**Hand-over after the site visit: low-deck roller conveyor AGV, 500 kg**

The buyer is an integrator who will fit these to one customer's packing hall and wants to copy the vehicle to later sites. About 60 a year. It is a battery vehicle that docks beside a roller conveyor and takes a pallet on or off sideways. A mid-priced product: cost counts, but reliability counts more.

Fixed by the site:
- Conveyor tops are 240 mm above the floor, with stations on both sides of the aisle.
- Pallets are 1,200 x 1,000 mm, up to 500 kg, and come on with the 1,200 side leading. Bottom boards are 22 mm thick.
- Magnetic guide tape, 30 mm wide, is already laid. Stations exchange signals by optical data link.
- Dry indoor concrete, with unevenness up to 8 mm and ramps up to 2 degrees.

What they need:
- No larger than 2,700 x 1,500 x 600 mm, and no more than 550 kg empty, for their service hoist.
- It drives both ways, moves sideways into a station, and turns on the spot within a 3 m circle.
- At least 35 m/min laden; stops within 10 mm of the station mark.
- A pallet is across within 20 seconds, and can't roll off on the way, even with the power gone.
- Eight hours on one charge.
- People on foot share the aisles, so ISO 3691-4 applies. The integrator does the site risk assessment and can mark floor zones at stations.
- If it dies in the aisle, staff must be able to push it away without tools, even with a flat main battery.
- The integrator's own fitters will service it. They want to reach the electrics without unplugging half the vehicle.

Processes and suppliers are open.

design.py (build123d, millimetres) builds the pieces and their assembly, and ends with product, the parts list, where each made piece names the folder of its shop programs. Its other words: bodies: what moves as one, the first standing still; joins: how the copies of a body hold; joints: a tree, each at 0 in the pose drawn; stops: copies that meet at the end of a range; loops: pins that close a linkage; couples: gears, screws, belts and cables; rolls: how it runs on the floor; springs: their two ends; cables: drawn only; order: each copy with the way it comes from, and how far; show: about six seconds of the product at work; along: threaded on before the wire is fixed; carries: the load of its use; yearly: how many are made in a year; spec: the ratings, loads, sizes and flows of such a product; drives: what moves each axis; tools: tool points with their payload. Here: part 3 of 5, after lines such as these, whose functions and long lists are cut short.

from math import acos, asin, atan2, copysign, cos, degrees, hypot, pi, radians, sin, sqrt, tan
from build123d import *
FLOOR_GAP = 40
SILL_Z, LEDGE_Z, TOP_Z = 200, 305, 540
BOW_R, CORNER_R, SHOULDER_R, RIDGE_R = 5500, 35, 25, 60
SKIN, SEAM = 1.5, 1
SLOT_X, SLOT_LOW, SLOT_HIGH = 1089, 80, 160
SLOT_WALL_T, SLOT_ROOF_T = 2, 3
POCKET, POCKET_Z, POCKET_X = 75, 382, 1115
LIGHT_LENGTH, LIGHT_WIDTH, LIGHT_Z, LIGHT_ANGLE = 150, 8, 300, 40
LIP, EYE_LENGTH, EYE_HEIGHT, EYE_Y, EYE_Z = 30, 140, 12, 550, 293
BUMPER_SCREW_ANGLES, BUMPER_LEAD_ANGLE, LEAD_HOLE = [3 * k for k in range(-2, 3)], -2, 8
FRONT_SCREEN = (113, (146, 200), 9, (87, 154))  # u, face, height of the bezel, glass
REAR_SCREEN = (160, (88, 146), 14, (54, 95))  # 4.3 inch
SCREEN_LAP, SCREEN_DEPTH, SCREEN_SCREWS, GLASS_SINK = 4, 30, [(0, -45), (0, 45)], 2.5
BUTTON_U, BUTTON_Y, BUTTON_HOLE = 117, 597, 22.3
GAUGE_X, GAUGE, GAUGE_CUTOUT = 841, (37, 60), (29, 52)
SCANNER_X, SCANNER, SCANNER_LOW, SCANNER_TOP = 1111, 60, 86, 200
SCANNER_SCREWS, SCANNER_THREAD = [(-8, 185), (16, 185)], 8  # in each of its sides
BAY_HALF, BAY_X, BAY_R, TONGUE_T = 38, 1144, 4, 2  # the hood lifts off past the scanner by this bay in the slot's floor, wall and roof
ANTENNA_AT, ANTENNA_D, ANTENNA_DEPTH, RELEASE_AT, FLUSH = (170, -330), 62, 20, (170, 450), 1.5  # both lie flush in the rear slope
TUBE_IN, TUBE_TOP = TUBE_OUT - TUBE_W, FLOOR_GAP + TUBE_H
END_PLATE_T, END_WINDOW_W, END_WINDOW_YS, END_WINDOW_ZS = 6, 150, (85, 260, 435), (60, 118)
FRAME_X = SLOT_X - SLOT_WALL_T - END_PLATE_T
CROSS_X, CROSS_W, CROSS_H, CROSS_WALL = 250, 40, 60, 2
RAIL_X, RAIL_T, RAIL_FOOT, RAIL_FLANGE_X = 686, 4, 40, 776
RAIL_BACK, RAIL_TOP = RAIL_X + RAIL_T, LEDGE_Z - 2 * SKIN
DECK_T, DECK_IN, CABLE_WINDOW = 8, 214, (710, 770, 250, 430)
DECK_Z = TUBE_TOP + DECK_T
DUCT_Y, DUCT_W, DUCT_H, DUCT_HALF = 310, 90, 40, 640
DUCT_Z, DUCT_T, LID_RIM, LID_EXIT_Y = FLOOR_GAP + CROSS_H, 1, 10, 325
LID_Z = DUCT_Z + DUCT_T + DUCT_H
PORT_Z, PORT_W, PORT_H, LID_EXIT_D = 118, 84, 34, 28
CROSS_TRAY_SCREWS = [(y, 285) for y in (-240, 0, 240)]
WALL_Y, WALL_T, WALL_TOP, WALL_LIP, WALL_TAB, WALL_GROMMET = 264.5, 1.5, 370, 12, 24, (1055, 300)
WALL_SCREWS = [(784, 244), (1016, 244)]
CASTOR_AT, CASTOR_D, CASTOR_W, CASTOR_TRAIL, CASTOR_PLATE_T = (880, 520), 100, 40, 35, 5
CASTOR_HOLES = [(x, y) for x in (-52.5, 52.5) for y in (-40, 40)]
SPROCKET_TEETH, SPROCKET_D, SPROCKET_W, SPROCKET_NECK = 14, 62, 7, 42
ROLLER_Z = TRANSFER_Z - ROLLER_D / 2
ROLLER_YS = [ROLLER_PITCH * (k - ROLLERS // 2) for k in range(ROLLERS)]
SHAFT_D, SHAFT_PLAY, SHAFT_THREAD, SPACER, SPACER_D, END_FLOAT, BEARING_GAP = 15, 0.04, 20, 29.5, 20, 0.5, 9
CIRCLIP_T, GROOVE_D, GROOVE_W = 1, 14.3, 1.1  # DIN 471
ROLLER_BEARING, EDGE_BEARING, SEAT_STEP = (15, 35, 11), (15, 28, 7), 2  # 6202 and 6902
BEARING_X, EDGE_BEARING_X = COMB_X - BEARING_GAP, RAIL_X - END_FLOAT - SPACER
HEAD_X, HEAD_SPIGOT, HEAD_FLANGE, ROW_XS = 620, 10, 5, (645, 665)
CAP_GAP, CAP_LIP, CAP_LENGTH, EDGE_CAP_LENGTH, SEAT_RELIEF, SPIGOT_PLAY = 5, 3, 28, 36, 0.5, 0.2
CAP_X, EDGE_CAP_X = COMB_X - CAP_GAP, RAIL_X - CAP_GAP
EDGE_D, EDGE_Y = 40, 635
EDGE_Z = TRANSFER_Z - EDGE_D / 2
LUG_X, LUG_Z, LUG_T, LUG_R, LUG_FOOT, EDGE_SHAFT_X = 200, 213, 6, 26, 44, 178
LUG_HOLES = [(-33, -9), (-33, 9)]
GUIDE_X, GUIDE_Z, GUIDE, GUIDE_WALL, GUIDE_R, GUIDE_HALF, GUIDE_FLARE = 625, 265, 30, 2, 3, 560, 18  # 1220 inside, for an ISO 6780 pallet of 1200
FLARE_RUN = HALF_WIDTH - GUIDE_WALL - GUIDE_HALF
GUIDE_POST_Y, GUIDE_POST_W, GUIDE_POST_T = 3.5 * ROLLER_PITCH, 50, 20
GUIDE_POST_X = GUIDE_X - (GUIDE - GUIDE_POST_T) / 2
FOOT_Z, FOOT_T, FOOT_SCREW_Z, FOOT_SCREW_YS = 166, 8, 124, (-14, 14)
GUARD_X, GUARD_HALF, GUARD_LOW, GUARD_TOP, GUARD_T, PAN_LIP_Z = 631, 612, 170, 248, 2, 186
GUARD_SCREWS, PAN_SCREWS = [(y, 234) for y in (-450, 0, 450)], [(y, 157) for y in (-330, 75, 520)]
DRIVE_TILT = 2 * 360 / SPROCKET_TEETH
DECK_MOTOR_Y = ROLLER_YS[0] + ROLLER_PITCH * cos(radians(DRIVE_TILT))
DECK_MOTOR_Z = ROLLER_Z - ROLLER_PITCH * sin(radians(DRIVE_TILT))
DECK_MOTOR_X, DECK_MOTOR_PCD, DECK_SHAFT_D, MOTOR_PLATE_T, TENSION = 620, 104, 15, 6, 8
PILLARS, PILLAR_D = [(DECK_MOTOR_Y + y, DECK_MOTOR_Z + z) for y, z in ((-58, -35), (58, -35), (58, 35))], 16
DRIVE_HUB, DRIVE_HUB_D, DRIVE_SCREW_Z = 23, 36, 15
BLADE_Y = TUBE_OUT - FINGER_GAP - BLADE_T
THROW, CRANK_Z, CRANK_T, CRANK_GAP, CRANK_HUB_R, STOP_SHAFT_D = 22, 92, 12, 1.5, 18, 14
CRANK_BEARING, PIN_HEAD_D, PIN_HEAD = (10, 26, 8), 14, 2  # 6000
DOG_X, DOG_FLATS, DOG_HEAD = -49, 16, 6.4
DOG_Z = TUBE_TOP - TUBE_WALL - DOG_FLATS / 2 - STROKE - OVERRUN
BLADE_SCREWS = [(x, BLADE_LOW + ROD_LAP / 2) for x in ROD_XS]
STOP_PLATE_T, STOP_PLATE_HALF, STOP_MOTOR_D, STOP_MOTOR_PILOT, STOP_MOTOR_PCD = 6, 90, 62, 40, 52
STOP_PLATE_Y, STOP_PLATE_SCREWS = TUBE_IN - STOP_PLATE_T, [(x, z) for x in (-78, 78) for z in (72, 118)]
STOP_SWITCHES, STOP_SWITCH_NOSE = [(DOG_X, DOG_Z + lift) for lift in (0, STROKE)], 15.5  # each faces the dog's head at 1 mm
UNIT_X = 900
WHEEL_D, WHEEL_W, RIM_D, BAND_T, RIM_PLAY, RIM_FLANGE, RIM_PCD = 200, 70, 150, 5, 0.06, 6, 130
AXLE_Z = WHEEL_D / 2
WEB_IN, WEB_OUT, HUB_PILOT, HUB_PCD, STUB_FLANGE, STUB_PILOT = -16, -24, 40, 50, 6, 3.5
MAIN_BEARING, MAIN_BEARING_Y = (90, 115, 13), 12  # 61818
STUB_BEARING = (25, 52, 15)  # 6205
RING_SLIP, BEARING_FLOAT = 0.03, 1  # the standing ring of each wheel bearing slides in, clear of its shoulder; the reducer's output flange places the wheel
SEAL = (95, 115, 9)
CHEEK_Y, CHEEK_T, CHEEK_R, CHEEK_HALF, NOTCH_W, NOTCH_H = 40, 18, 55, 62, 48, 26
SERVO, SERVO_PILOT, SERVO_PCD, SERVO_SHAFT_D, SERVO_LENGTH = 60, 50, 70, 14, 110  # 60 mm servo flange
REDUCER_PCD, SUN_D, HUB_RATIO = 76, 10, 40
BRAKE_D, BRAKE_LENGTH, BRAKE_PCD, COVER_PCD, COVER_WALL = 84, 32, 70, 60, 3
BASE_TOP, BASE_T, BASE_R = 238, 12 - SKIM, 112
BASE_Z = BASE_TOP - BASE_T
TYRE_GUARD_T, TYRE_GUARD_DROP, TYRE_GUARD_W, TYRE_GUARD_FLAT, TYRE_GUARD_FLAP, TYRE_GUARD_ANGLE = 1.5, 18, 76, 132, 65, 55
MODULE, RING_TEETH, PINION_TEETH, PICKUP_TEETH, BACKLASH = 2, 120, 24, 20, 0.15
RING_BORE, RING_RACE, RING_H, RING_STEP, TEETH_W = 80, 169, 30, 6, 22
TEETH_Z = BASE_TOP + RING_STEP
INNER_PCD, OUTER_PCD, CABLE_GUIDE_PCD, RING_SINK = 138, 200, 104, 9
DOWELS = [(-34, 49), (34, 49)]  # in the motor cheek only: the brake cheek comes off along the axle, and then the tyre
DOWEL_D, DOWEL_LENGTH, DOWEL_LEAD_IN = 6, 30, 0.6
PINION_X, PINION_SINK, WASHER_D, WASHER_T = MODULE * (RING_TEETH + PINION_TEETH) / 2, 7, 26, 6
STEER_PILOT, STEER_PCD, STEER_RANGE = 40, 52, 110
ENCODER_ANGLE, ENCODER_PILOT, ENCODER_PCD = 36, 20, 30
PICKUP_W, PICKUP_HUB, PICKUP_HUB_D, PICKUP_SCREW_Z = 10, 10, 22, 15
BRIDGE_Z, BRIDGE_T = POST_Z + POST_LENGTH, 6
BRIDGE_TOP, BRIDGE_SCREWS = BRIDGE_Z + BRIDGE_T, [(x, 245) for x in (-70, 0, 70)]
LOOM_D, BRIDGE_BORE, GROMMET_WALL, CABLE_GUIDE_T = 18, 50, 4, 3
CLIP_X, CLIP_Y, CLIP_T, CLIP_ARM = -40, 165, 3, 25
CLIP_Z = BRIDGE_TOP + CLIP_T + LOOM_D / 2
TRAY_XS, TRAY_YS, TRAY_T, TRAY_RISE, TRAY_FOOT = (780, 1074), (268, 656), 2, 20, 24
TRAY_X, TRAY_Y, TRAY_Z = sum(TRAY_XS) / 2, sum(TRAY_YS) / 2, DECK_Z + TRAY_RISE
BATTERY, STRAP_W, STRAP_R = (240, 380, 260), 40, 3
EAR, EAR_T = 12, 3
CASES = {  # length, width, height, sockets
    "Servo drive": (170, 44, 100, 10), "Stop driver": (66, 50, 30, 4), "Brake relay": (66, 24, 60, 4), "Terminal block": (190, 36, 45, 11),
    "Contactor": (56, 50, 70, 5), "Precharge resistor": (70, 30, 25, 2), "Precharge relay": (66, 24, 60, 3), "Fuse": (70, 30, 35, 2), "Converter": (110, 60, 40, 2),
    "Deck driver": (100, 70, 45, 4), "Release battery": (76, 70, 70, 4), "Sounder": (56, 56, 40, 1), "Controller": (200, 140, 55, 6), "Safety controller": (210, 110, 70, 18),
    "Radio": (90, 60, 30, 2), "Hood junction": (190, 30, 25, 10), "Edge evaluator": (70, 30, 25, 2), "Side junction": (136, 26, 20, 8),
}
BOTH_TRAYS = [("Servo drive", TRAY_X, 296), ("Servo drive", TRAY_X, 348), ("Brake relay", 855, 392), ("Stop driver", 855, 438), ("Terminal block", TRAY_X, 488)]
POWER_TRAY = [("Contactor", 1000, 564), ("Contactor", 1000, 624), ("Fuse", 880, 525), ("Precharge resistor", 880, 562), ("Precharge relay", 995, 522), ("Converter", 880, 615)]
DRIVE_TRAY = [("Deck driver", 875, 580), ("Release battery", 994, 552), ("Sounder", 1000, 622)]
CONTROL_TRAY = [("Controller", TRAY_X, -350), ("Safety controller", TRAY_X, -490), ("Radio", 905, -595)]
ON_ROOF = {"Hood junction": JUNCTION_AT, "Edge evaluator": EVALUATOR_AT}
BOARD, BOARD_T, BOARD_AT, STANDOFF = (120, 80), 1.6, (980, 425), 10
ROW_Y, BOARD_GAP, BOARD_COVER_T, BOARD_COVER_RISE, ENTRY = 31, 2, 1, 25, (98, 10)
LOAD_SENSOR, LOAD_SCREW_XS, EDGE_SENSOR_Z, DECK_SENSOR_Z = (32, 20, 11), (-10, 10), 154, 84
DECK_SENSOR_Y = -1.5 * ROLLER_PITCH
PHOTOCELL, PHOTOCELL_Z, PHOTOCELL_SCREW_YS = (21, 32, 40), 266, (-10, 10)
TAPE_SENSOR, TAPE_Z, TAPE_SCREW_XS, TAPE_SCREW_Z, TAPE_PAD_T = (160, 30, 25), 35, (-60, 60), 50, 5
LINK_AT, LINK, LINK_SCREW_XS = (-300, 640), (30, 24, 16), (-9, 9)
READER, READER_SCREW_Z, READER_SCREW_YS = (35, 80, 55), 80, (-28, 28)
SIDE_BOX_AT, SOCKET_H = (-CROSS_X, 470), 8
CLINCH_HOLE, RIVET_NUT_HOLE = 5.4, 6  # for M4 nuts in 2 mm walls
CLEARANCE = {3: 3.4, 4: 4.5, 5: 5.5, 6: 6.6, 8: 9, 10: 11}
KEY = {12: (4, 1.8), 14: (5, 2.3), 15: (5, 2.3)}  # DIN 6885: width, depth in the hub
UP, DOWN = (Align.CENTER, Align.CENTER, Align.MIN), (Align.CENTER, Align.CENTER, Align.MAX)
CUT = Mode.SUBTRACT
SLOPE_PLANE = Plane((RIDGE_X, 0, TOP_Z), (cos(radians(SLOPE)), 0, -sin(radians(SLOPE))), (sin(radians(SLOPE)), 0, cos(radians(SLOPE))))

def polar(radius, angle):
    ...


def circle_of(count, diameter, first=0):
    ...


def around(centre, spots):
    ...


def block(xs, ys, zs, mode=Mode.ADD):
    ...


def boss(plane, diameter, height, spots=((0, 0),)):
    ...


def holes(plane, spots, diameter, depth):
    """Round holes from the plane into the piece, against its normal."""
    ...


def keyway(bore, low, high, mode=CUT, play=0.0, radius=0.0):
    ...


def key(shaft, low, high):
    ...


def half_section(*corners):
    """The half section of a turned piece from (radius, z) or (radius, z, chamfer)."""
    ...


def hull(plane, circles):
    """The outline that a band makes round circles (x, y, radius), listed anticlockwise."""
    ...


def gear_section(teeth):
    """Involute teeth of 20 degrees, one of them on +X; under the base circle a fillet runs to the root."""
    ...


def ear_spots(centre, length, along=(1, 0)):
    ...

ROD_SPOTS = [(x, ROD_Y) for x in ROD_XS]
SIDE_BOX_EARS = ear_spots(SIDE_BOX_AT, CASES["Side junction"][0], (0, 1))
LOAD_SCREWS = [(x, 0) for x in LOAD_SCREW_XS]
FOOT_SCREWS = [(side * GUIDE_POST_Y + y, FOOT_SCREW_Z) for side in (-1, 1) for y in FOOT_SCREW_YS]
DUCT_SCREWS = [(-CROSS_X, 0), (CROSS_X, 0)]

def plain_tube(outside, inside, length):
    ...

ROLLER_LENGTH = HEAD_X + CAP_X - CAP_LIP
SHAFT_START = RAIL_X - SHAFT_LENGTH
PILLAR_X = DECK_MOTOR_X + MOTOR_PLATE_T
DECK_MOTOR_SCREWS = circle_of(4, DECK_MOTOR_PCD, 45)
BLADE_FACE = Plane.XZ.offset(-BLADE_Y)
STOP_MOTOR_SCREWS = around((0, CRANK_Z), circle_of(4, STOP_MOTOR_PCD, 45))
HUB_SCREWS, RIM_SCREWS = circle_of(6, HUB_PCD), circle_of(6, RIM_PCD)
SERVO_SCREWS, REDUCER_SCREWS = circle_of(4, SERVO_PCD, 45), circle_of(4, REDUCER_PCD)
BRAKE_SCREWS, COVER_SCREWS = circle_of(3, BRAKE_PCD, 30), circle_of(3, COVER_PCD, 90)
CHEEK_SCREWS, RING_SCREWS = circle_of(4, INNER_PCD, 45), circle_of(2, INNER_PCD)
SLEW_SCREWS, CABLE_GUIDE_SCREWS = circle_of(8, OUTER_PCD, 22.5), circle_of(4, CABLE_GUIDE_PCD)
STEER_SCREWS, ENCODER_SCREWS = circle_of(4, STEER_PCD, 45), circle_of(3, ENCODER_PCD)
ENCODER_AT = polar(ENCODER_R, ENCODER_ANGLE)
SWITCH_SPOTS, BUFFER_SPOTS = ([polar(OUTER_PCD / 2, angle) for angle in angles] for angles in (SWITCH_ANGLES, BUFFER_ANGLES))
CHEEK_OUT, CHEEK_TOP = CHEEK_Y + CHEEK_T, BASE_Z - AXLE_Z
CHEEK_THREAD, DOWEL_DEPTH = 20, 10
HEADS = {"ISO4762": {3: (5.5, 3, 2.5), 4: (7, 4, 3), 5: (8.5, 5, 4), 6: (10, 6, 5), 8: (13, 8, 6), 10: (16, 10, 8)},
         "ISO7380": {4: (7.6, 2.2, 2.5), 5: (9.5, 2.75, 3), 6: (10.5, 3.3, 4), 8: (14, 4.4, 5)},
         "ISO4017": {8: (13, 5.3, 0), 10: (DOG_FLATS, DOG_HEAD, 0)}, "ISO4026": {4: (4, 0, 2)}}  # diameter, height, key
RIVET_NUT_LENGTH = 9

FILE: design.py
def make_rivet_nut():  # pulling it up raises a bulge behind the wall, which isn't drawn
    with BuildPart() as nut:
        Cylinder(RIVET_NUT_HOLE / 2, RIVET_NUT_LENGTH, align=DOWN)
        holes(Plane.XY, [(0, 0)], 4, RIVET_NUT_LENGTH)
    return nut.part


def make_dowel():
    with BuildPart() as dowel:
        revolve(half_section((0, 0), (DOWEL_D / 2, 0, DOWEL_LEAD_IN), (DOWEL_D / 2, DOWEL_LENGTH, DOWEL_LEAD_IN), (0, DOWEL_LENGTH)), Axis.Z)
    return dowel.part


def make_circlip():
    """As it sits in its groove."""
    lugs = [polar(GROOVE_D / 2 + 1.7, side * 17) for side in (-1, 1)]
    with BuildPart() as clip:
        with BuildSketch():
            with Locations((-0.4, 0)):
                Circle(GROOVE_D / 2 + 1.8)
            with Locations(*lugs):
                Circle(1.8)
                Circle(0.85, mode=CUT)
            Circle(GROOVE_D / 2, mode=CUT)
            Rectangle(SHAFT_D, 2, align=(Align.MIN, Align.CENTER), mode=CUT)
        extrude(amount=CIRCLIP_T)
    return clip.part


def make_standoff():
    return plain_tube(4.2, 3, STANDOFF)


HEX_STUD, HEX_THREAD = 8, 9


def hex_spacer(length, size=4):
    with BuildPart() as spacer:
        with BuildSketch():
            RegularPolygon(HEADS["ISO4762"][size][0] / 2, 6, major_radius=False)
        extrude(amount=length)
        Cylinder(size / 2, HEX_STUD, align=DOWN)
        holes(Plane.XY.offset(length), [(0, 0)], size, HEX_THREAD)
    return spacer.part


def make_cover_spacer():
    return hex_spacer(BOARD_COVER_RISE, 3)


def make_duct_spacer():
    return hex_spacer(DUCT_H)


def make_tyre_guard_spacer():
    return hex_spacer(TYRE_GUARD_DROP)


def bearing_ring(sizes, inner):
    bore, outside, width = sizes
    between = bore + 0.32 * (outside - bore)
    return plain_tube(between, bore, width) if inner else plain_tube(outside, between + 0.4, width)


def make_roller_bearing_inner():
    return bearing_ring(ROLLER_BEARING, True)


def make_roller_bearing_outer():
    return bearing_ring(ROLLER_BEARING, False)


def make_edge_bearing_inner():
    return bearing_ring(EDGE_BEARING, True)


def make_edge_bearing_outer():
    return bearing_ring(EDGE_BEARING, False)


def make_main_bearing_inner():
    return bearing_ring(MAIN_BEARING, True)


def make_main_bearing_outer():
    return bearing_ring(MAIN_BEARING, False)


def make_stub_bearing_inner():
    return bearing_ring(STUB_BEARING, True)


def make_stub_bearing_outer():
    return bearing_ring(STUB_BEARING, False)


def make_crank_bearing_inner():
    return bearing_ring(CRANK_BEARING, True)


def make_crank_bearing_outer():
    return bearing_ring(CRANK_BEARING, False)


def make_hub_seal():
    lip, outside, width = SEAL[0] / 2, SEAL[1] / 2, SEAL[2]
    with BuildPart() as seal:
        revolve(half_section((lip, 2), (lip + 3, 2), (lip + 3, width - 2), (outside - 2, width - 2), (outside - 2, 0), (outside, 0), (outside, width),
                             (lip + 1, width), (lip, 3)), Axis.Z)
    return seal.part


def grommet(inside, wall):
    bore, groove = inside / 2, inside / 2 + GROMMET_WALL
    with BuildPart() as ring:
        revolve(half_section((bore, -2, 1), (groove + 2, -2, 1), (groove + 2, 0), (groove, 0), (groove, wall), (groove + 4, wall),
                             (groove + 4, wall + 3, 1.5), (bore, wall + 3, 1.5)), Axis.Z)
    return ring.part


def make_guide_grommet():
    return grommet(LOOM_D, CABLE_GUIDE_T)


def make_bridge_grommet():
    return grommet(BRIDGE_BORE, BRIDGE_T)


def make_lid_grommet():
    return grommet(LID_EXIT_D, DUCT_T)


def make_wall_grommet():
    return grommet(LOOM_D, WALL_T)


def make_loom_clip():
    """A P-clip about Y; z = 0 is the underside of its tab."""
    half, centre = 8, CLIP_Z - BRIDGE_TOP
    with BuildPart() as clip:
        block((0, CLIP_ARM + half), (-half, half), (0, CLIP_T))
        boss(Plane.XZ.offset(-half), 2 * centre, 2 * half, [(0, centre)])
        holes(Plane.XZ.offset(half), [(0, centre)], LOOM_D, 2 * half)
        holes(Plane.XY.offset(CLIP_T), [(CLIP_ARM, 0)], CLEARANCE[6], CLIP_T)
    return clip.part


def make_lead_grommet():
    with BuildPart() as sleeve:
        revolve(half_section((2.1, -3), (LEAD_HOLE / 2, -3, 0.3), (LEAD_HOLE / 2, 0), (5.5, 0), (5.5, 1.5, 0.5), (2.1, 1.5)), Axis.Z)
    return sleeve.part


def edge_strip(plate):
    """A rubber channel along X on a plate's edge; the plate lies below z = 0, from y = 0 on."""
    with BuildPart() as strip:
        block((-55, 55), (-1.5, plate + 1.5), (-6, 1.5))
        fillet(strip.edges().filter_by(Axis.X).group_by(Axis.Z)[-1], 1.5)
        block((-55, 55), (0, plate), (-6, 0), CUT)
    return strip.part


def make_deck_edge_strip():
    return edge_strip(DECK_T)


def make_end_edge_strip():
    return edge_strip(END_PLATE_T)


def oval_grommet(hole, wall, opening):
    with BuildPart() as ring:
        for low, high, lap in ((-2, 0, 3), (0, wall, 0), (wall, wall + 2, 3)):
            with BuildSketch(Plane.XY.offset(low)):
                SlotOverall(hole[0] + lap, hole[1] + lap)
                SlotOverall(*opening, mode=CUT)
            extrude(amount=high - low)
    return ring.part


def make_port_grommet():
    return oval_grommet((PORT_W, PORT_H), RAIL_T, (PORT_W - 4, PORT_H - 4))


def make_entry_strip():  # its lips close round each lead and grip it; they are drawn open all along
    return oval_grommet(ENTRY, BOARD_COVER_T, (ENTRY[0] - 2, ENTRY[1] - 2))


# Castors and the bought parts of the drives

def make_castor_plate():
    with BuildPart() as plate:
        with BuildSketch(Plane.XY.offset(TUBE_TOP)):
            RectangleRounded(135, 110, 10)
            with Locations(*CASTOR_HOLES):
                Circle(CLEARANCE[8] / 2, mode=CUT)
        extrude(amount=-CASTOR_PLATE_T)
        boss(Plane.XY.offset(TUBE_TOP - 12), 66, 10)
        boss(Plane.XY.offset(TUBE_TOP - 22), 20, 10)
    return plate.part


def make_castor_fork():
    crown, inside, leg = TUBE_TOP - 12.1, CASTOR_W / 2 + 2, 5
    with BuildPart() as fork:
        boss(Plane.XY.offset(crown - 10), 80, 10)
        for y in (-inside, inside + leg):
            extrude(hull(Plane.XZ.offset(-y), [(CASTOR_TRAIL, CASTOR_D / 2, 14), (24, crown - 5, 3), (-24, crown - 5, 3)]), leg, dir=(0, -1, 0))
        boss(Plane.XZ.offset(-inside - leg - 1), 12, 2 * (inside + leg + 1), [(CASTOR_TRAIL, CASTOR_D / 2)])
        holes(Plane.XY.offset(crown), [(0, 0)], 20.2, 10)
    return fork.part


def make_castor_wheel():
    rim, half = CASTOR_D / 2, CASTOR_W / 2
    with BuildPart() as wheel:
        side = [(6.05, half + 1.8), (14, half + 1.8), (16, 10), (rim - 14, 10), (rim - 12, half), (rim, half, 3)]
        revolve(half_section(*[(r, -z, *edge) for r, z, *edge in side], *reversed(side)), Axis.Z)
    return wheel.part


def make_tyre():
    with BuildPart() as tyre:
        Cylinder(WHEEL_D / 2, WHEEL_W)
        fillet(tyre.edges().filter_by(GeomType.CIRCLE), 6)
        Cylinder(RIM_D / 2 + BAND_T, WHEEL_W, mode=CUT)
    return tyre.part


def make_tyre_band():
    with BuildPart() as band:
        with Locations((0, 0, -WHEEL_W / 2)):
            add(plain_tube(RIM_D + 2 * BAND_T, RIM_D, WHEEL_W))
        with Locations((0, 0, WEB_OUT - RIM_FLANGE)):
            add(plain_tube(RIM_D, RIM_PCD - 20, RIM_FLANGE))
        holes(Plane.XY.offset(WEB_OUT), RIM_SCREWS, CLEARANCE[6], RIM_FLANGE)
    return band.part


OUTPUT_TOP, COUPLING_LOW, COUPLING_TOP = WEB_IN + 14, 22, CHEEK_OUT - 5


def make_hub_reducer():
    seat, shoulder = (MAIN_BEARING[0] - RING_SLIP) / 2, MAIN_BEARING_Y + MAIN_BEARING[2] + BEARING_FLOAT
    with BuildPart() as case:
        revolve(half_section((20.1, OUTPUT_TOP + 0.5), (seat, OUTPUT_TOP + 0.5, 1), (seat, shoulder), (SEAL[0] / 2, shoulder, 0.5), (SEAL[0] / 2, CHEEK_Y),
                             (SERVO_PILOT / 2 - 0.02, CHEEK_Y), (SERVO_PILOT / 2 - 0.02, CHEEK_Y + 5, 0.5), (11.1, CHEEK_Y + 5),
                             (11.1, COUPLING_LOW - 1), (20.1, COUPLING_LOW - 1)), Axis.Z)
        holes(Plane.XY.offset(CHEEK_Y), REDUCER_SCREWS, 6, 15)
    return case.part


def make_hub_reducer_output():
    bore, pilot = SUN_D / 2 + 0.1, HUB_PILOT / 2 - 0.015
    with BuildPart() as carrier:
        revolve(half_section((bore, WEB_IN - 3.5), (pilot, WEB_IN - 3.5, 0.5), (pilot, WEB_IN), (33, WEB_IN), (33, OUTPUT_TOP), (20, OUTPUT_TOP),
                             (20, COUPLING_LOW - 1.5), (bore, COUPLING_LOW - 1.5)), Axis.Z)
        holes(Plane.XY.offset(OUTPUT_TOP), HUB_SCREWS, 6, OUTPUT_TOP - WEB_IN)
    return carrier.part


def make_sun_shaft():
    end = -CHEEK_OUT - 24
    with BuildPart() as sun:
        revolve(half_section((0, end), (SUN_D / 2, end, 0.5), (SUN_D / 2, COUPLING_LOW), (11, COUPLING_LOW), (11, COUPLING_TOP, 0.5), (0, COUPLING_TOP)), Axis.Z)
        holes(Plane.XY.offset(COUPLING_TOP), [(0, 0)], SERVO_SHAFT_D, 26)
        keyway(SERVO_SHAFT_D, COUPLING_TOP - 26, COUPLING_TOP)
        block((SUN_D / 2 - 1, SUN_D), (-SUN_D, SUN_D), (end, -CHEEK_OUT), CUT)
    return sun.part


def servo_case(plane, length):
    """The square case of a 60 mm servo, relieved at the corners for its screws."""
    with BuildSketch(plane) as flange:
        RectangleRounded(SERVO, SERVO, 4)
        with Locations(*SERVO_SCREWS):
            Circle(CLEARANCE[5] / 2, mode=CUT)
    extrude(flange.sketch, 8)
    with BuildSketch(plane.offset(8)) as stack:
        Rectangle(SERVO, SERVO)
        with Locations(*circle_of(4, SERVO_PCD + 8, 45)):
            RectangleRounded(16, 16, 4, mode=CUT)
    extrude(stack.sketch, length - 8)


SERVO_PLUG_H, TRACTION_PLUG_Z = 16, SERVO_LENGTH - 18


def make_traction_motor():
    with BuildPart() as motor:
        servo_case(Plane.XY, SERVO_LENGTH)
        boss(Plane.XY.offset(-3), SERVO_PILOT - 0.04, 3)
        block((-18, 18), (SERVO / 2, SERVO / 2 + SERVO_PLUG_H), (TRACTION_PLUG_Z - 12, TRACTION_PLUG_Z + 12))
        holes(Plane.XY.offset(SERVO_LENGTH - 20), [(0, 0)], SERVO_SHAFT_D + 0.1, SERVO_LENGTH)
        holes(Plane.XY.offset(75.5), [(0, 0)], 31, 56)
    return motor.part


def make_traction_rotor():
    with BuildPart() as rotor:
        shaft = SERVO_SHAFT_D / 2
        revolve(half_section((0, -30), (shaft, -30, 0.5), (shaft, 20), (15, 20), (15, 75), (shaft, 75), (shaft, SERVO_LENGTH - 21), (0, SERVO_LENGTH - 21)), Axis.Z)
        key(SERVO_SHAFT_D, -28, -7)
    return rotor.part


BRAKE_SEAT = BRAKE_LENGTH - 6


def make_brake():
    with BuildPart() as brake:
        revolve(half_section((29, 0), (BRAKE_D / 2, 0), (BRAKE_D / 2, BRAKE_LENGTH), (10.1, BRAKE_LENGTH), (10.1, 9.2), (29, 9.2)), Axis.Z)
        holes(Plane.XY.offset(BRAKE_LENGTH), BRAKE_SCREWS, CLEARANCE[5], BRAKE_LENGTH)
        holes(Plane.XY.offset(BRAKE_LENGTH), BRAKE_SCREWS, 9.5, BRAKE_LENGTH - BRAKE_SEAT)
        holes(Plane.XY.offset(BRAKE_LENGTH), COVER_SCREWS, 4, 9)
    return brake.part


def make_brake_disc():
    with BuildPart() as disc:
        revolve(half_section((0, 2), (28, 2), (28, 9), (10, 9), (10, 22), (0, 22)), Axis.Z)
        with BuildSketch():
            Circle(SUN_D / 2)
            with Locations((1 - SUN_D / 2, 0)):
                Rectangle(SUN_D, SUN_D, align=(Align.MAX, Align.CENTER), mode=CUT)
        extrude(amount=BRAKE_LENGTH, mode=CUT)
    return disc.part


DOG_AT = polar(OUTER_PCD / 2, 180)


def make_slewing_ring():
    with BuildPart() as race:
        add(plain_tube(OUTER_PCD + 26, RING_RACE + 0.2, RING_H))
        holes(Plane.XY.offset(RING_H), SLEW_SCREWS, 8, 16)
        holes(Plane.XY.offset(14), [DOG_AT], 8, 14)
    with BuildPart() as ring:
        add(race.part)
        teeth = Face(gear_section(RING_TEETH).outer_wire(), [Wire.make_circle(OUTER_PCD / 2 + 12)])
        extrude(teeth, TEETH_W, dir=(0, 0, 1), clean=False)
    return ring.part

def make_slewing_hub():
    top = Plane.XY.offset(RING_H)
    with BuildPart() as ring:
        add(plain_tube(RING_RACE, RING_BORE, RING_H))
        holes(top, CHEEK_SCREWS + RING_SCREWS, CLEARANCE[8], RING_H)
        holes(top, CHEEK_SCREWS + RING_SCREWS, 14, RING_SINK)
        holes(top, CABLE_GUIDE_SCREWS, 4, 10)
        holes(Plane.XY.offset(DOWEL_DEPTH), DOWELS, DOWEL_D, DOWEL_DEPTH)
    return ring.part


STEER_REDUCER_LENGTH, STEER_MOTOR_LENGTH = 70, 95


def make_steering_reducer():
    with BuildPart() as case:
        with BuildSketch(Plane.XY.offset(-STEER_REDUCER_LENGTH)):
            RectangleRounded(SERVO, SERVO, 4)
        extrude(amount=15)
        Cylinder(SERVO / 2, STEER_REDUCER_LENGTH, align=DOWN)
        boss(Plane.XY, STEER_PILOT - 0.04, 3)
        holes(Plane.XY, STEER_SCREWS, 5, 10)
        holes(Plane.XY.offset(3), [(0, 0)], 17.1, 28)
    return case.part


def make_steering_motor():
    with BuildPart() as motor:
        servo_case(Plane.YX, STEER_MOTOR_LENGTH)
        block((-18, 18), (-SERVO / 2 - SERVO_PLUG_H, -SERVO / 2), (6 - STEER_MOTOR_LENGTH, 30 - STEER_MOTOR_LENGTH))
    return motor.part


def output_shaft(collar_d, collar, diameter, length, threaded=True):
    """A gearmotor's keyed shaft; z = 0 is the flange of its case."""
    end = collar + length
    with BuildPart() as shaft:
        revolve(half_section((0, -24), (collar_d / 2, -24), (collar_d / 2, collar), (diameter / 2, collar), (diameter / 2, end, 0.5), (0, end)), Axis.Z)
        key(diameter, collar + 1, end - 1)
        if threaded:
            holes(Plane.XY.offset(end), [(0, 0)], 6, 15)
    return shaft.part


PINION_SEAT = TEETH_Z - BASE_Z
STEER_SHAFT_END = PINION_SEAT + TEETH_W - PINION_SINK - 0.5


def make_steering_shaft():
    return output_shaft(17, PINION_SEAT, SERVO_SHAFT_D, STEER_SHAFT_END - PINION_SEAT)


def make_encoder():
    with BuildPart() as encoder:
        revolve(half_section((0, -40), (19, -40, 2), (19, 0), (ENCODER_PILOT / 2 - 0.02, 0), (ENCODER_PILOT / 2 - 0.02, 4, 0.5), (3.05, 4), (3.05, -15), (0, -15)), Axis.Z)
        holes(Plane.XY, ENCODER_SCREWS, 3, 6)
    return encoder.part


def make_encoder_shaft():
    end = TEETH_Z - BASE_Z + PICKUP_W + PICKUP_HUB
    with BuildPart() as shaft:
        revolve(half_section((0, -14), (3, -14), (3, end, 0.5), (0, end)), Axis.Z)
        block((2.5, 4), (-4, 4), (end - PICKUP_HUB, end), CUT)
    return shaft.part


SWITCH_PLUG_Z = -9


def inductive_switch(nose):
    """Its lock nut lies on z = 0, set for that length of nose."""
    with BuildPart() as switch:
        with BuildSketch():
            RegularPolygon(6.5, 6, major_radius=False)
        extrude(amount=-4)
        Cylinder(4, nose, align=UP)
        block((-5, 10), (-4, 4), (SWITCH_PLUG_Z - 4, -4))
    return switch.part


def make_proximity_switch():
    return inductive_switch(BASE_T)


def make_stop_switch():
    return inductive_switch(STOP_SWITCH_NOSE)


DECK_MOTOR_LENGTH, STOP_MOTOR_LENGTH, STOP_MOTOR_BACK_D = 160, 150, 56
SPROCKET_SEAT = ROW_XS[0] - SPROCKET_W / 2 - DECK_MOTOR_X
CRANK_SEAT = BLADE_Y - CRANK_GAP - CRANK_T - STOP_PLATE_Y


def make_deck_gearmotor():
    with BuildPart() as motor:
        with BuildSketch():
            RectangleRounded(90, 90, 6)
        extrude(amount=-10)
        revolve(half_section((0, -DECK_MOTOR_LENGTH), (35, -DECK_MOTOR_LENGTH, 3), (35, -120), (40, -120, 1), (40, -62), (43, -62, 1), (43, 0), (20, 0), (20, 5), (0, 5)), Axis.Z)
        holes(Plane.XY, DECK_MOTOR_SCREWS, CLEARANCE[6], 10)
        holes(Plane.XY.offset(5), [(0, 0)], 18.1, 30)
    return motor.part


def make_deck_shaft():
    return output_shaft(18, SPROCKET_SEAT, DECK_SHAFT_D, DRIVE_HUB, threaded=False)


def make_stop_gearmotor():
    back, gearbox, pilot = STOP_MOTOR_BACK_D / 2, STOP_MOTOR_D / 2, STOP_MOTOR_PILOT / 2
    with BuildPart() as motor:
        revolve(half_section((0, -STOP_MOTOR_LENGTH), (back, -STOP_MOTOR_LENGTH, 2), (back, -75), (gearbox, -75, 1), (gearbox, 0), (pilot, 0), (pilot, 3), (0, 3)), Axis.Z)
        holes(Plane.XY, circle_of(4, STOP_MOTOR_PCD, 45), 5, 12)
        holes(Plane.XY.offset(3), [(0, 0)], 17.1, 28)
    return motor.part


def make_stop_shaft():
    return output_shaft(17, CRANK_SEAT, STOP_SHAFT_D, CRANK_T, threaded=False)


# Bought electrics

def socket_spots(name):
    length, _, _, count = CASES[name]
    return [((k + 0.5) * length / count - length / 2, 0) for k in range(count)]


def make_case(name):
    """A unit with a mounting ear at each end and its plugs on top."""
    length, width, height, count = CASES[name]
    with BuildPart() as case:
        with BuildSketch():
            RectangleRounded(length + 2 * EAR, min(width, 40), 3)
        extrude(amount=EAR_T)
        with BuildSketch():
            RectangleRounded(length, width, 3)
        extrude(amount=height)
        holes(Plane.XY.offset(EAR_T), ear_spots((0, 0), length), CLEARANCE[4], EAR_T)
        with Locations(*[(x, y, height) for x, y in socket_spots(name)]):
            Box(min(length / count - 3, 18), 16, SOCKET_H, align=UP)
        if name in ("Servo drive", "Deck driver", "Converter", "Controller"):  # cooling fins
            with Locations((0, -width / 2, EAR_T + 2)), GridLocations(10, 1, length // 10 - 2, 1):
                Box(6, 12, height, align=UP, mode=CUT)
    return case.part


BATTERY_POLES = [(x, -60) for x in (-75, -25, 25, 75)]  # charge, data, minus, plus


def make_battery():
    with BuildPart() as battery:
        Box(*BATTERY, align=UP)
        fillet(battery.edges().filter_by(Axis.Z), 8)
        chamfer(battery.edges().group_by(Axis.Z)[-1], 3)
        boss(Plane.XY.offset(BATTERY[2]), 26, SOCKET_H, BATTERY_POLES)
    return battery.part


def make_scanner():
    half, cone = SCANNER / 2, 145
    with BuildPart() as scanner:
        revolve(half_section((0, SCANNER_LOW), (half - 5, SCANNER_LOW, 2), (half - 2, cone), (0, cone)), Axis.Z)
        with BuildSketch(Plane.XY.offset(cone)):
            RectangleRounded(SCANNER, SCANNER, 5)
        extrude(amount=SCANNER_TOP - cone)
        for side in (Plane.XZ.offset(half), Plane.XZ.offset(SCANNER_THREAD - half)):
            holes(side, SCANNER_SCREWS, 4, SCANNER_THREAD)
    return scanner.part


def screen_case(face, bezel, glass):
    with BuildPart() as screen:
        with BuildSketch():
            RectangleRounded(*face, 3)
        extrude(amount=bezel)
        chamfer(screen.edges().group_by(Axis.Z)[-1], 1.5)
        Box(*[side - 2 * SCREEN_LAP - 1 for side in face], SCREEN_DEPTH, align=DOWN)
        with BuildSketch(Plane.XY.offset(bezel)):
            with Locations((-glass[0] / 2 - 11, 0), (glass[0] / 2 + 11, 0)):
                Rectangle(2, glass[1])
        extrude(amount=-0.6, mode=CUT)
        with Locations((0, 0, bezel)):
            Box(*glass, GLASS_SINK, align=DOWN, mode=CUT)
        holes(Plane.XY.offset(8 - SCREEN_DEPTH), SCREEN_SCREWS, 4, 8)
    return screen.part


def screen_glass(bezel, glass):
    with BuildPart() as pane:
        with Locations((0, 0, bezel - GLASS_SINK)):
            Box(*glass, 2, align=UP)
    return pane.part


def make_front_screen():
    return screen_case(*FRONT_SCREEN[1:])


def make_rear_screen():
    return screen_case(*REAR_SCREEN[1:])


def make_front_screen_glass():
    return screen_glass(*FRONT_SCREEN[2:])


def make_rear_screen_glass():
    return screen_glass(*REAR_SCREEN[2:])


GAUGE_LCD, GAUGE_DEPTH = (14, 34), 22


def make_gauge():
    with BuildPart() as gauge:
        Box(*GAUGE, 2, align=UP)
        half = GAUGE_CUTOUT[1] / 2
        with BuildSketch(Plane.YZ):  # the case, with a barb at each end
            side = [(half - 0.2, 0), (half - 0.2, -SKIN), (half + 0.5, -SKIN), (half - 0.2, -7), (half - 0.2, -GAUGE_DEPTH)]
            Polygon(*reversed(side), *[(-u, v) for u, v in side], align=None)
        extrude(amount=GAUGE_CUTOUT[0] / 2 - 0.2, both=True)
        with Locations((0, 0, 2)):
            Box(*GAUGE_LCD, 1.5, align=DOWN, mode=CUT)
    return gauge.part


def make_gauge_display():
    with BuildPart() as display:
        Box(*GAUGE_LCD, 1.5, align=UP)
    return display.part


BARREL = 12
BARREL_SECTION = [(0, -BARREL), (11, -BARREL, 0.5), (11, 0)]  # M22 x 1, for a 22.3 panel hole


def make_stop_button():
    with BuildPart() as button:
        revolve(half_section(*BARREL_SECTION, (17, 0), (17, 12, 1), (15, 14), (15, 17), (20, 19), (20, 31), (18.5, 34), (10, 36), (0, 36.5)), Axis.Z)
    return button.part


def make_legend_plate():
    return plain_tube(60, BUTTON_HOLE, 1)


def make_start_button():
    with BuildPart() as bezel:
        revolve(half_section(*BARREL_SECTION, (15, 0), (15, 14, 1), (11.5, 14), (11.5, 8), (0, 8)), Axis.Z)
    return bezel.part


def make_start_cap():
    with BuildPart() as cap:
        revolve(half_section((0, 0), (11.5, 0), (11.5, 6.5, 0.8), (0, 6.5)), Axis.Z)
    return cap.part


def make_release_button():
    with BuildPart() as button:
        revolve(half_section(*BARREL_SECTION, (15, 0), (15, FLUSH, 1), (10, FLUSH), (10, 0.5), (9.5, 0.5), (9.5, FLUSH), (0, FLUSH)), Axis.Z)
    return button.part


CONTACT_BLOCK, SWITCH_BODY = (30, 36, 40), (54, 54, 45)


def ring_nut_block(length, width, depth):
    with BuildPart() as body:
        Cylinder(15, 8, align=DOWN)
        block((-length / 2, length / 2), (-width / 2, width / 2), (-depth, -8))
        holes(Plane.XY, [(0, 0)], 22, BARREL)
    return body.part


def make_contact_block():
    return ring_nut_block(*CONTACT_BLOCK)


def make_switch_body():
    return ring_nut_block(*SWITCH_BODY)


def make_isolator_handle():
    with BuildPart() as handle:
        revolve(half_section(*BARREL_SECTION, (18, 0), (18, 5, 1), (0, 5)), Axis.Z)
        with BuildSketch(Plane.XY.offset(3)):
            RectangleRounded(16, 66, 3)
        extrude(amount=22)
    return handle.part


def make_charging_socket():
    with BuildPart() as socket:
        revolve(half_section(*BARREL_SECTION, (22, 0), (22, 22, 2), (0, 22)), Axis.Z)
        holes(Plane.XY.offset(22), [(-9, 0), (9, 0)], 9, 16)
    return socket.part


LIGHT_BACK = CORNER_R - 7


def make_corner_light():
    """About the corner's axis, which is its X."""
    with BuildPart() as light:
        Cylinder(CORNER_R - SKIN, LIGHT_LENGTH + 16, rotation=(0, 90, 0))
        block((-LIGHT_LENGTH, LIGHT_LENGTH), (-9, 9), (LIGHT_BACK, CORNER_R), Mode.INTERSECT)
        with BuildSketch(Plane.XY.offset(LIGHT_BACK)):
            SlotOverall(LIGHT_LENGTH - 0.4, LIGHT_WIDTH)
        extrude(amount=CORNER_R + 1 - LIGHT_BACK)
    return light.part


def sensor(xs, ys, depth, spots, size):
    """A sensor's case on its mounting face, with the holes for its screws."""
    with BuildPart() as case:
        block(xs, ys, (0, depth))
        fillet(case.edges().filter_by(Axis.Z), 2)
        holes(Plane.XY.offset(depth), spots, CLEARANCE[size], depth)
    return case.part


def make_photocell():
    depth, width, height = PHOTOCELL
    with BuildPart() as photocell:
        add(sensor((-width / 2, width / 2), (-6, height - 6), depth, [(y, 0) for y in PHOTOCELL_SCREW_YS], 4))
        boss(Plane.XY.offset(-3), 10, 3, [(0, EYE_Z - PHOTOCELL_Z)])
    return photocell.part


def make_tape_sensor():
    length, depth, height = TAPE_SENSOR
    return sensor((-length / 2, length / 2), (TAPE_Z - TAPE_SCREW_Z, TAPE_Z + height - TAPE_SCREW_Z), depth, [(x, 0) for x in TAPE_SCREW_XS], 5)


def make_optical_link():
    return sensor((-LINK[0] / 2, LINK[0] / 2), (-LINK[1] / 2, LINK[1] / 2), LINK[2], [(x, 0) for x in LINK_SCREW_XS], 4)


def make_load_sensor():
    """Its lens looks along +Y."""
    length, height, depth = LOAD_SENSOR
    with BuildPart() as case:
        add(sensor((-length / 2, length / 2), (-height / 2, height / 2), depth, LOAD_SCREWS, 4))
        holes(Plane((0, height / 2, depth / 2), (1, 0, 0), (0, 1, 0)), [(-4.5, 0), (4.5, 0)], 7, 0.5)
    return case.part


def make_antenna():
    """A cavity under a flat radome, whose rim is sealed to the sheet."""
    body = ANTENNA_D / 2
    with BuildPart() as puck:
        revolve(half_section((0, -ANTENNA_DEPTH), (body, -ANTENNA_DEPTH, 2), (body, 0), (body + 6, 0), (body + 6, FLUSH, 1), (0, FLUSH)), Axis.Z)
    return puck.part


def make_tag_reader():
    depth, width, height = READER
    return sensor((-width / 2, width / 2), (10 - height, 10), depth, [(y, 0) for y in READER_SCREW_YS], 4)


# Where the copies stand

X, Y, Z = Vector(1, 0, 0), Vector(0, 1, 0), Vector(0, 0, 1)
HALVES = [Location(), Rot(0, 0, 180)]  # rear and front, or left and right
REAR, FRONT = HALVES
FLIP = Rot(180, 0, 0)


def facing_x(x, y=0, z=0):
    return Plane((x, y, z), Y, X).location


def facing_y(x, y, z):
    return Plane((x, y, z), -X, Y).location


def facing_minus_y(x, y, z):
    return Plane((x, y, z), X, -Y).location


def spots(place, points, z=0, turn=Location()):
    return [place * Pos(*point, z) * turn for point in points]


def twice(*places):
    return [half * place for half in HALVES for place in places]


UNIT = Pos(UNIT_X, 0, 0)
AXLE = UNIT * facing_y(0, 0, AXLE_Z)
BRAKE = UNIT * facing_minus_y(0, -CHEEK_OUT, AXLE_Z)
STEERING = UNIT * Pos(PINION_X, 0, BASE_Z)
ENCODER = UNIT * Pos(*ENCODER_AT, BASE_Z)
PINION = STEERING * Pos(0, 0, TEETH_Z - BASE_Z) * Rot(0, 0, 180 / PINION_TEETH)
PICKUP = ENCODER * Pos(0, 0, TEETH_Z - BASE_Z) * Rot(0, 0, 180 / PICKUP_TEETH)
STEER_SWITCHES = [UNIT * Pos(*spot, BASE_Z) * Rot(0, 0, turn) for spot, turn in zip(SWITCH_SPOTS, (180, 0, 180))]
DECK_MOTOR = facing_x(DECK_MOTOR_X, DECK_MOTOR_Y, DECK_MOTOR_Z)
STOP_MOTOR = facing_y(0, STOP_PLATE_Y, CRANK_Z)
CRANK = STOP_MOTOR * Pos(0, 0, CRANK_SEAT) * Rot(0, 0, 90)
CRANK_ROLLER = CRANK * Pos(-THROW, 0, CRANK_T + CRANK_GAP)
LOAD_SENSORS = [facing_y(0, TUBE_IN, EDGE_SENSOR_Z), FRONT * facing_x(CROSS_X + CROSS_W / 2, DECK_SENSOR_Y, DECK_SENSOR_Z)]  # beside a blade, and between two rollers
REAR_PANEL, FRONT_PANEL = (SLOPE_PLANE.location * Pos(screen[0], 0, 0) for screen in (REAR_SCREEN, FRONT_SCREEN))
RED, GREEN = (SLOPE_PLANE.location * Pos(BUTTON_U, y, 0) for y in (BUTTON_Y, -BUTTON_Y))
RELEASE, ANTENNA = (SLOPE_PLANE.location * Pos(*spot) for spot in (RELEASE_AT, ANTENNA_AT))
RECESS = facing_x(POCKET_X, 0, POCKET_Z)
GAUGE_PLACE = FRONT * Pos(GAUGE_X, 0, TOP_Z)
ROOF_TOP = SLOT_HIGH + SLOT_ROOF_T
BATTERY_PLACE = FRONT * Pos(TRAY_X, -TRAY_Y, DECK_Z + TRAY_T)
TAPE_PLACES = [facing_x(FRAME_X + END_PLATE_T, 0, TAPE_SCREW_Z), facing_minus_y(0, STOP_PLATE_Y, TAPE_SCREW_Z)]
READER_PLACE = facing_x(CROSS_X + CROSS_W / 2, 0, READER_SCREW_Z)
CASTORS = twice(*[Pos(CASTOR_AT[0], side * CASTOR_AT[1], 0) for side in (1, -1)])
FORKS = [Pos(place.position) for place in CASTORS]
GUIDE_KNEES = [Pos(GUIDE_X, 0, GUIDE_Z) * turn * Pos(0, GUIDE_HALF, 0) for turn in (Location(), FLIP)]
LINES = [Pos(0, y, ROLLER_Z) for y in ROLLER_YS]
EDGES = [half * Pos(0, side * EDGE_Y, EDGE_Z) for half in HALVES for side in (1, -1)]
ROLLER_BEARINGS = [line * half * facing_x(BEARING_X - ROLLER_BEARING[2]) for line in LINES for half in HALVES]
EDGE_BEARINGS = [edge * facing_x(x) for edge in EDGES for x in (EDGE_BEARING_X - EDGE_BEARING[2], LUG_X + END_FLOAT + SPACER)]
TRAYS = [(REAR, BOTH_TRAYS + DRIVE_TRAY), (REAR, CONTROL_TRAY), (FRONT, BOTH_TRAYS + POWER_TRAY)]
FITTED = ([(name, half * Pos(x, y, TRAY_Z)) for half, cases in TRAYS for name, x, y in cases]
          + [(name, place) for name, at in ON_ROOF.items() for place in twice(Pos(*at, ROOF_TOP) * Rot(0, 0, 90))])
DUCT_SPOTS = around((0, DUCT_Y), DUCT_SCREWS)
DECKS = twice(*[Pos(0, 0, DECK_Z - DECK_T / 2) * turn for turn in (Location(), FLIP)])

AT = {
    "Side tube": HALVES, "Sill": HALVES, "Roller rail": HALVES, "Cross tube": twice(Pos(CROSS_X, 0, 0)), "End plate": twice(Pos(FRAME_X, 0, 0)),
    "Castor deck": DECKS, "Roller comb": HALVES, "Bumper beam": twice(Pos(0, 0, FLOOR_GAP)),
    "Seat pad": twice(*[UNIT * half * Pos(0, 0, DECK_Z) for half in HALVES]), "Slot tongue": twice(Pos(FRAME_X + END_PLATE_T, 0, SLOT_LOW - TONGUE_T)),
    "Cross tray": HALVES, "Cross tray screw": twice(*spots(facing_x(RAIL_BACK + DUCT_T), CROSS_TRAY_SCREWS)),
    "Left well wall": HALVES, "Right well wall": HALVES,
    "Wall screw": twice(*[Pos(x, side * y, DECK_Z + WALL_T) for side in (1, -1) for x, y in WALL_SCREWS]),
    "Wall grommet": twice(facing_y(WALL_GROMMET[0], WALL_Y, WALL_GROMMET[1]), facing_minus_y(WALL_GROMMET[0], -WALL_Y, WALL_GROMMET[1])),
    "Deck edge strip": [deck * Plane((CABLE_WINDOW[1], sum(CABLE_WINDOW[2:]) / 2, -DECK_T / 2), -Y, -X).location for deck in DECKS],
    "End edge strip": twice(Pos(FRAME_X, END_WINDOW_YS[0] + END_WINDOW_W / 2, END_WINDOW_ZS[0]) * Rot(0, 0, -90)),
    "Rivet nut": twice(*spots(Location(), DUCT_SPOTS + SIDE_BOX_EARS, DUCT_Z)) + spots(READER_PLACE, [(y, 0) for y in READER_SCREW_YS])
    + twice(*spots(LOAD_SENSORS[1], LOAD_SCREWS)),
    "Duct": twice(Pos(0, DUCT_Y, DUCT_Z + DUCT_T)), "Duct spacer": twice(*spots(Location(), DUCT_SPOTS, DUCT_Z + DUCT_T)),
    "Duct lid": twice(Pos(0, DUCT_Y, LID_Z) * FLIP), "Lid grommet": twice(Pos(0, LID_EXIT_Y, LID_Z)),
    "Duct screw": twice(*spots(Location(), DUCT_SPOTS, LID_Z + DUCT_T)),
    "Port grommet": twice(facing_x(RAIL_X, DUCT_Y, PORT_Z), facing_x(RAIL_X, -DUCT_Y, PORT_Z)),
    "Castor plate": CASTORS, "Castor fork": FORKS, "Castor wheel": [fork * facing_y(CASTOR_TRAIL, 0, CASTOR_D / 2) for fork in FORKS],
    "Castor screw": [screw for castor in CASTORS for screw in spots(castor, CASTOR_HOLES, TUBE_TOP - CASTOR_PLATE_T, FLIP)],

    "Roller tube": [line * facing_x(HEAD_X - ROLLER_LENGTH) for line in LINES],
    "Sprocket head": [line * facing_x(HEAD_X) for line in LINES],
    "Roller cap": [line * FRONT * facing_x(CAP_X) for line in LINES],
    "Roller shaft": [line * facing_x(SHAFT_START) for line in LINES],
    "Circlip": [line * facing_x(x) for line in LINES for x in (BEARING_X - ROLLER_BEARING[2] - CIRCLIP_T, BEARING_X)],
    "Roller bearing inner": ROLLER_BEARINGS, "Roller bearing outer": ROLLER_BEARINGS,
    "Edge bearing inner": EDGE_BEARINGS, "Edge bearing outer": EDGE_BEARINGS,
    "Spacer": [edge * facing_x(x) for edge in EDGES for x in (EDGE_BEARING_X, LUG_X + END_FLOAT)],
    "Shaft screw": [place * facing_x(RAIL_BACK) for place in LINES + EDGES],
    "Edge tube": [edge * facing_x(LUG_X + CAP_GAP + CAP_LIP) for edge in EDGES],
    "Edge cap": [edge * place for edge in EDGES for place in (facing_x(EDGE_CAP_X), facing_x(LUG_X + CAP_GAP) * FLIP)],
    "Edge shaft": [edge * facing_x(EDGE_SHAFT_X) for edge in EDGES],
    "Lug": [edge * Pos(LUG_X, 0, TUBE_TOP - EDGE_Z) for edge in EDGES],
    "Lug screw": [screw for edge in EDGES for screw in spots(edge * Pos(LUG_X, 0, TUBE_TOP - EDGE_Z), LUG_HOLES, LUG_T)],
    "Chain": [LINES[0] * facing_x(ROW_XS[0]) * Rot(0, 0, -DRIVE_TILT)] + [line * facing_x(ROW_XS[1 - k % 2]) for k, line in enumerate(LINES[:-1])],
    "Chain guard": [REAR], "Guard screw": spots(facing_x(RAIL_BACK), GUARD_SCREWS),
    "Chain pan": [REAR], "Pan screw": spots(facing_x(RAIL_X - GUARD_T), PAN_SCREWS, turn=FLIP), "Drive guard": [REAR],
    "Guide tube": twice(Pos(GUIDE_X, 0, GUIDE_Z) * Rot(0, 0, 90)),
    "Guide flare": twice(*[knee * Rot(0, 0, 90 - GUIDE_FLARE) for knee in GUIDE_KNEES]),
    "Guide cap": twice(*[knee * facing_y(FLARE_RUN * tan(radians(GUIDE_FLARE)), FLARE_RUN, 0) for knee in GUIDE_KNEES]),
    "Guide post": twice(*spots(Location(), [(GUIDE_POST_X, GUIDE_POST_Y), (GUIDE_POST_X, -GUIDE_POST_Y)], FOOT_Z)),
    "Guide foot": twice(Pos(0, GUIDE_POST_Y, 0), Pos(0, -GUIDE_POST_Y, 0)),
    "Guide screw": twice(*spots(facing_x(RAIL_BACK), FOOT_SCREWS)),
    "Motor plate": [REAR], "Deck gearmotor": [DECK_MOTOR], "Deck shaft": [DECK_MOTOR],
    "Deck motor screw": spots(DECK_MOTOR, DECK_MOTOR_SCREWS, -10, FLIP),
    "Drive sprocket": [DECK_MOTOR * Pos(0, 0, SPROCKET_SEAT)],
    "Set screw": twice(PICKUP * facing_x(2.5 + 8, 0, PICKUP_SCREW_Z))
    + [DECK_MOTOR * facing_x(DECK_SHAFT_D / 2 + KEY[DECK_SHAFT_D][1] - 0.12 + 8, 0, SPROCKET_SEAT + DRIVE_SCREW_Z)]
    + twice(CRANK * facing_x(STOP_SHAFT_D / 2 + KEY[STOP_SHAFT_D][1] - 0.12 + 8, 0, CRANK_T / 2)),
    "Pillar": spots(facing_x(PILLAR_X), PILLARS), "Pillar washer": spots(facing_x(DECK_MOTOR_X), PILLARS, turn=FLIP),
    "Pillar screw": spots(facing_x(RAIL_BACK), PILLARS) + spots(facing_x(DECK_MOTOR_X - 1.6), PILLARS, turn=FLIP),

    "Stop blade": HALVES, "Stop plate": twice(Pos(0, STOP_PLATE_Y, 0)), "Stop gearmotor": twice(STOP_MOTOR), "Stop shaft": twice(CRANK * Pos(0, 0, -CRANK_SEAT)),
    "Crank": twice(CRANK), "Crank pin": twice(CRANK * Pos(-THROW, 0, 0)), "Crank bearing inner": twice(CRANK_ROLLER), "Crank bearing outer": twice(CRANK_ROLLER),
    "Stop motor screw": twice(*[facing_y(x, TUBE_IN, z) for x, z in STOP_MOTOR_SCREWS]),
    "Stop bush": twice(*spots(Location(), ROD_SPOTS, TUBE_TOP)), "Stop rod": twice(*spots(Location(), ROD_SPOTS, FLOOR_GAP)),
    "Blade screw": twice(*spots(BLADE_FACE.location, BLADE_SCREWS)), "Blade dog": twice(facing_minus_y(DOG_X, BLADE_Y, DOG_Z)),
    "Stop plate screw": twice(*[facing_minus_y(x, STOP_PLATE_Y, z) for x, z in STOP_PLATE_SCREWS]),
    "Stop switch": twice(*[facing_y(x, STOP_PLATE_Y, z) for x, z in STOP_SWITCHES]),
    "Load sensor": twice(*LOAD_SENSORS), "Load sensor screw": twice(*[screw for place in LOAD_SENSORS for screw in spots(place, LOAD_SCREWS, LOAD_SENSOR[2])]),

    "Tyre": twice(AXLE), "Tyre band": twice(AXLE), "Rim screw": twice(*spots(AXLE, RIM_SCREWS, WEB_OUT - RIM_FLANGE, FLIP)),
    "Hub": twice(AXLE), "Stub axle": twice(AXLE), "Hub reducer": twice(AXLE), "Hub reducer output": twice(AXLE), "Sun shaft": twice(AXLE),
    "Hub screw": twice(*spots(AXLE, HUB_SCREWS, WEB_OUT - STUB_FLANGE, FLIP)),
    "Main bearing inner": twice(AXLE * Pos(0, 0, MAIN_BEARING_Y)), "Main bearing outer": twice(AXLE * Pos(0, 0, MAIN_BEARING_Y)),
    "Stub bearing inner": twice(AXLE * Pos(0, 0, -CHEEK_Y) * FLIP), "Stub bearing outer": twice(AXLE * Pos(0, 0, -CHEEK_Y) * FLIP),
    "Hub seal": twice(AXLE * Pos(0, 0, WHEEL_W / 2 - SEAL[2])),
    "Motor cheek": twice(AXLE * Pos(0, 0, CHEEK_Y)), "Brake cheek": twice(BRAKE * Pos(0, 0, -CHEEK_T)),
    "Reducer screw": twice(*spots(AXLE, REDUCER_SCREWS, CHEEK_OUT)),
    "Traction motor": twice(AXLE * Pos(0, 0, CHEEK_OUT)), "Traction rotor": twice(AXLE * Pos(0, 0, CHEEK_OUT)),
    "Motor screw": twice(*spots(AXLE, SERVO_SCREWS, CHEEK_OUT + 8)),
    "Brake": twice(BRAKE), "Brake disc": twice(BRAKE), "Brake cover": twice(BRAKE),
    "Brake screw": twice(*spots(BRAKE, BRAKE_SCREWS, BRAKE_SEAT)), "Cover screw": twice(*spots(BRAKE, COVER_SCREWS, BRAKE_LENGTH + COVER_WALL)),
    "Dowel": twice(UNIT * Pos(*DOWELS[0], BASE_Z - DOWEL_DEPTH)), "Diamond pin": twice(UNIT * Pos(*DOWELS[1], BASE_Z - DOWEL_DEPTH)),
    "Base plate": twice(UNIT * Pos(0, 0, BASE_Z)),
    "Slewing hub": twice(UNIT * Pos(0, 0, BASE_TOP)), "Slewing ring": twice(UNIT * Pos(0, 0, TEETH_Z)),
    "Dog screw": twice(UNIT * Pos(*DOG_AT, TEETH_Z) * FLIP), "Buffer screw": twice(*spots(UNIT, BUFFER_SPOTS, BASE_TOP)),
    "Cheek screw": twice(*spots(UNIT, CHEEK_SCREWS, BASE_TOP + RING_H - RING_SINK)),
    "Ring screw": twice(*spots(UNIT, RING_SCREWS, BASE_TOP + RING_H - RING_SINK)),
    "Steering reducer": twice(STEERING), "Steering motor": twice(STEERING * Pos(0, 0, -STEER_REDUCER_LENGTH)),
    "Steering shaft": twice(PINION * Pos(0, 0, BASE_Z - TEETH_Z)), "Pinion": twice(PINION),
    "Steering screw": twice(*spots(STEERING, STEER_SCREWS, BASE_T)), "Proximity switch": twice(*STEER_SWITCHES),
    "End washer": twice(PINION * Pos(0, 0, TEETH_W - PINION_SINK)),
    "Encoder": twice(ENCODER), "Encoder shaft": twice(PICKUP * Pos(0, 0, BASE_Z - TEETH_Z)), "Pickup gear": twice(PICKUP),
    "Encoder screw": twice(*spots(ENCODER, ENCODER_SCREWS, BASE_T)),
    "Cable guide": twice(UNIT * Pos(0, 0, BASE_TOP + RING_H)), "Guide grommet": twice(UNIT * Pos(0, 0, BASE_TOP + RING_H)),
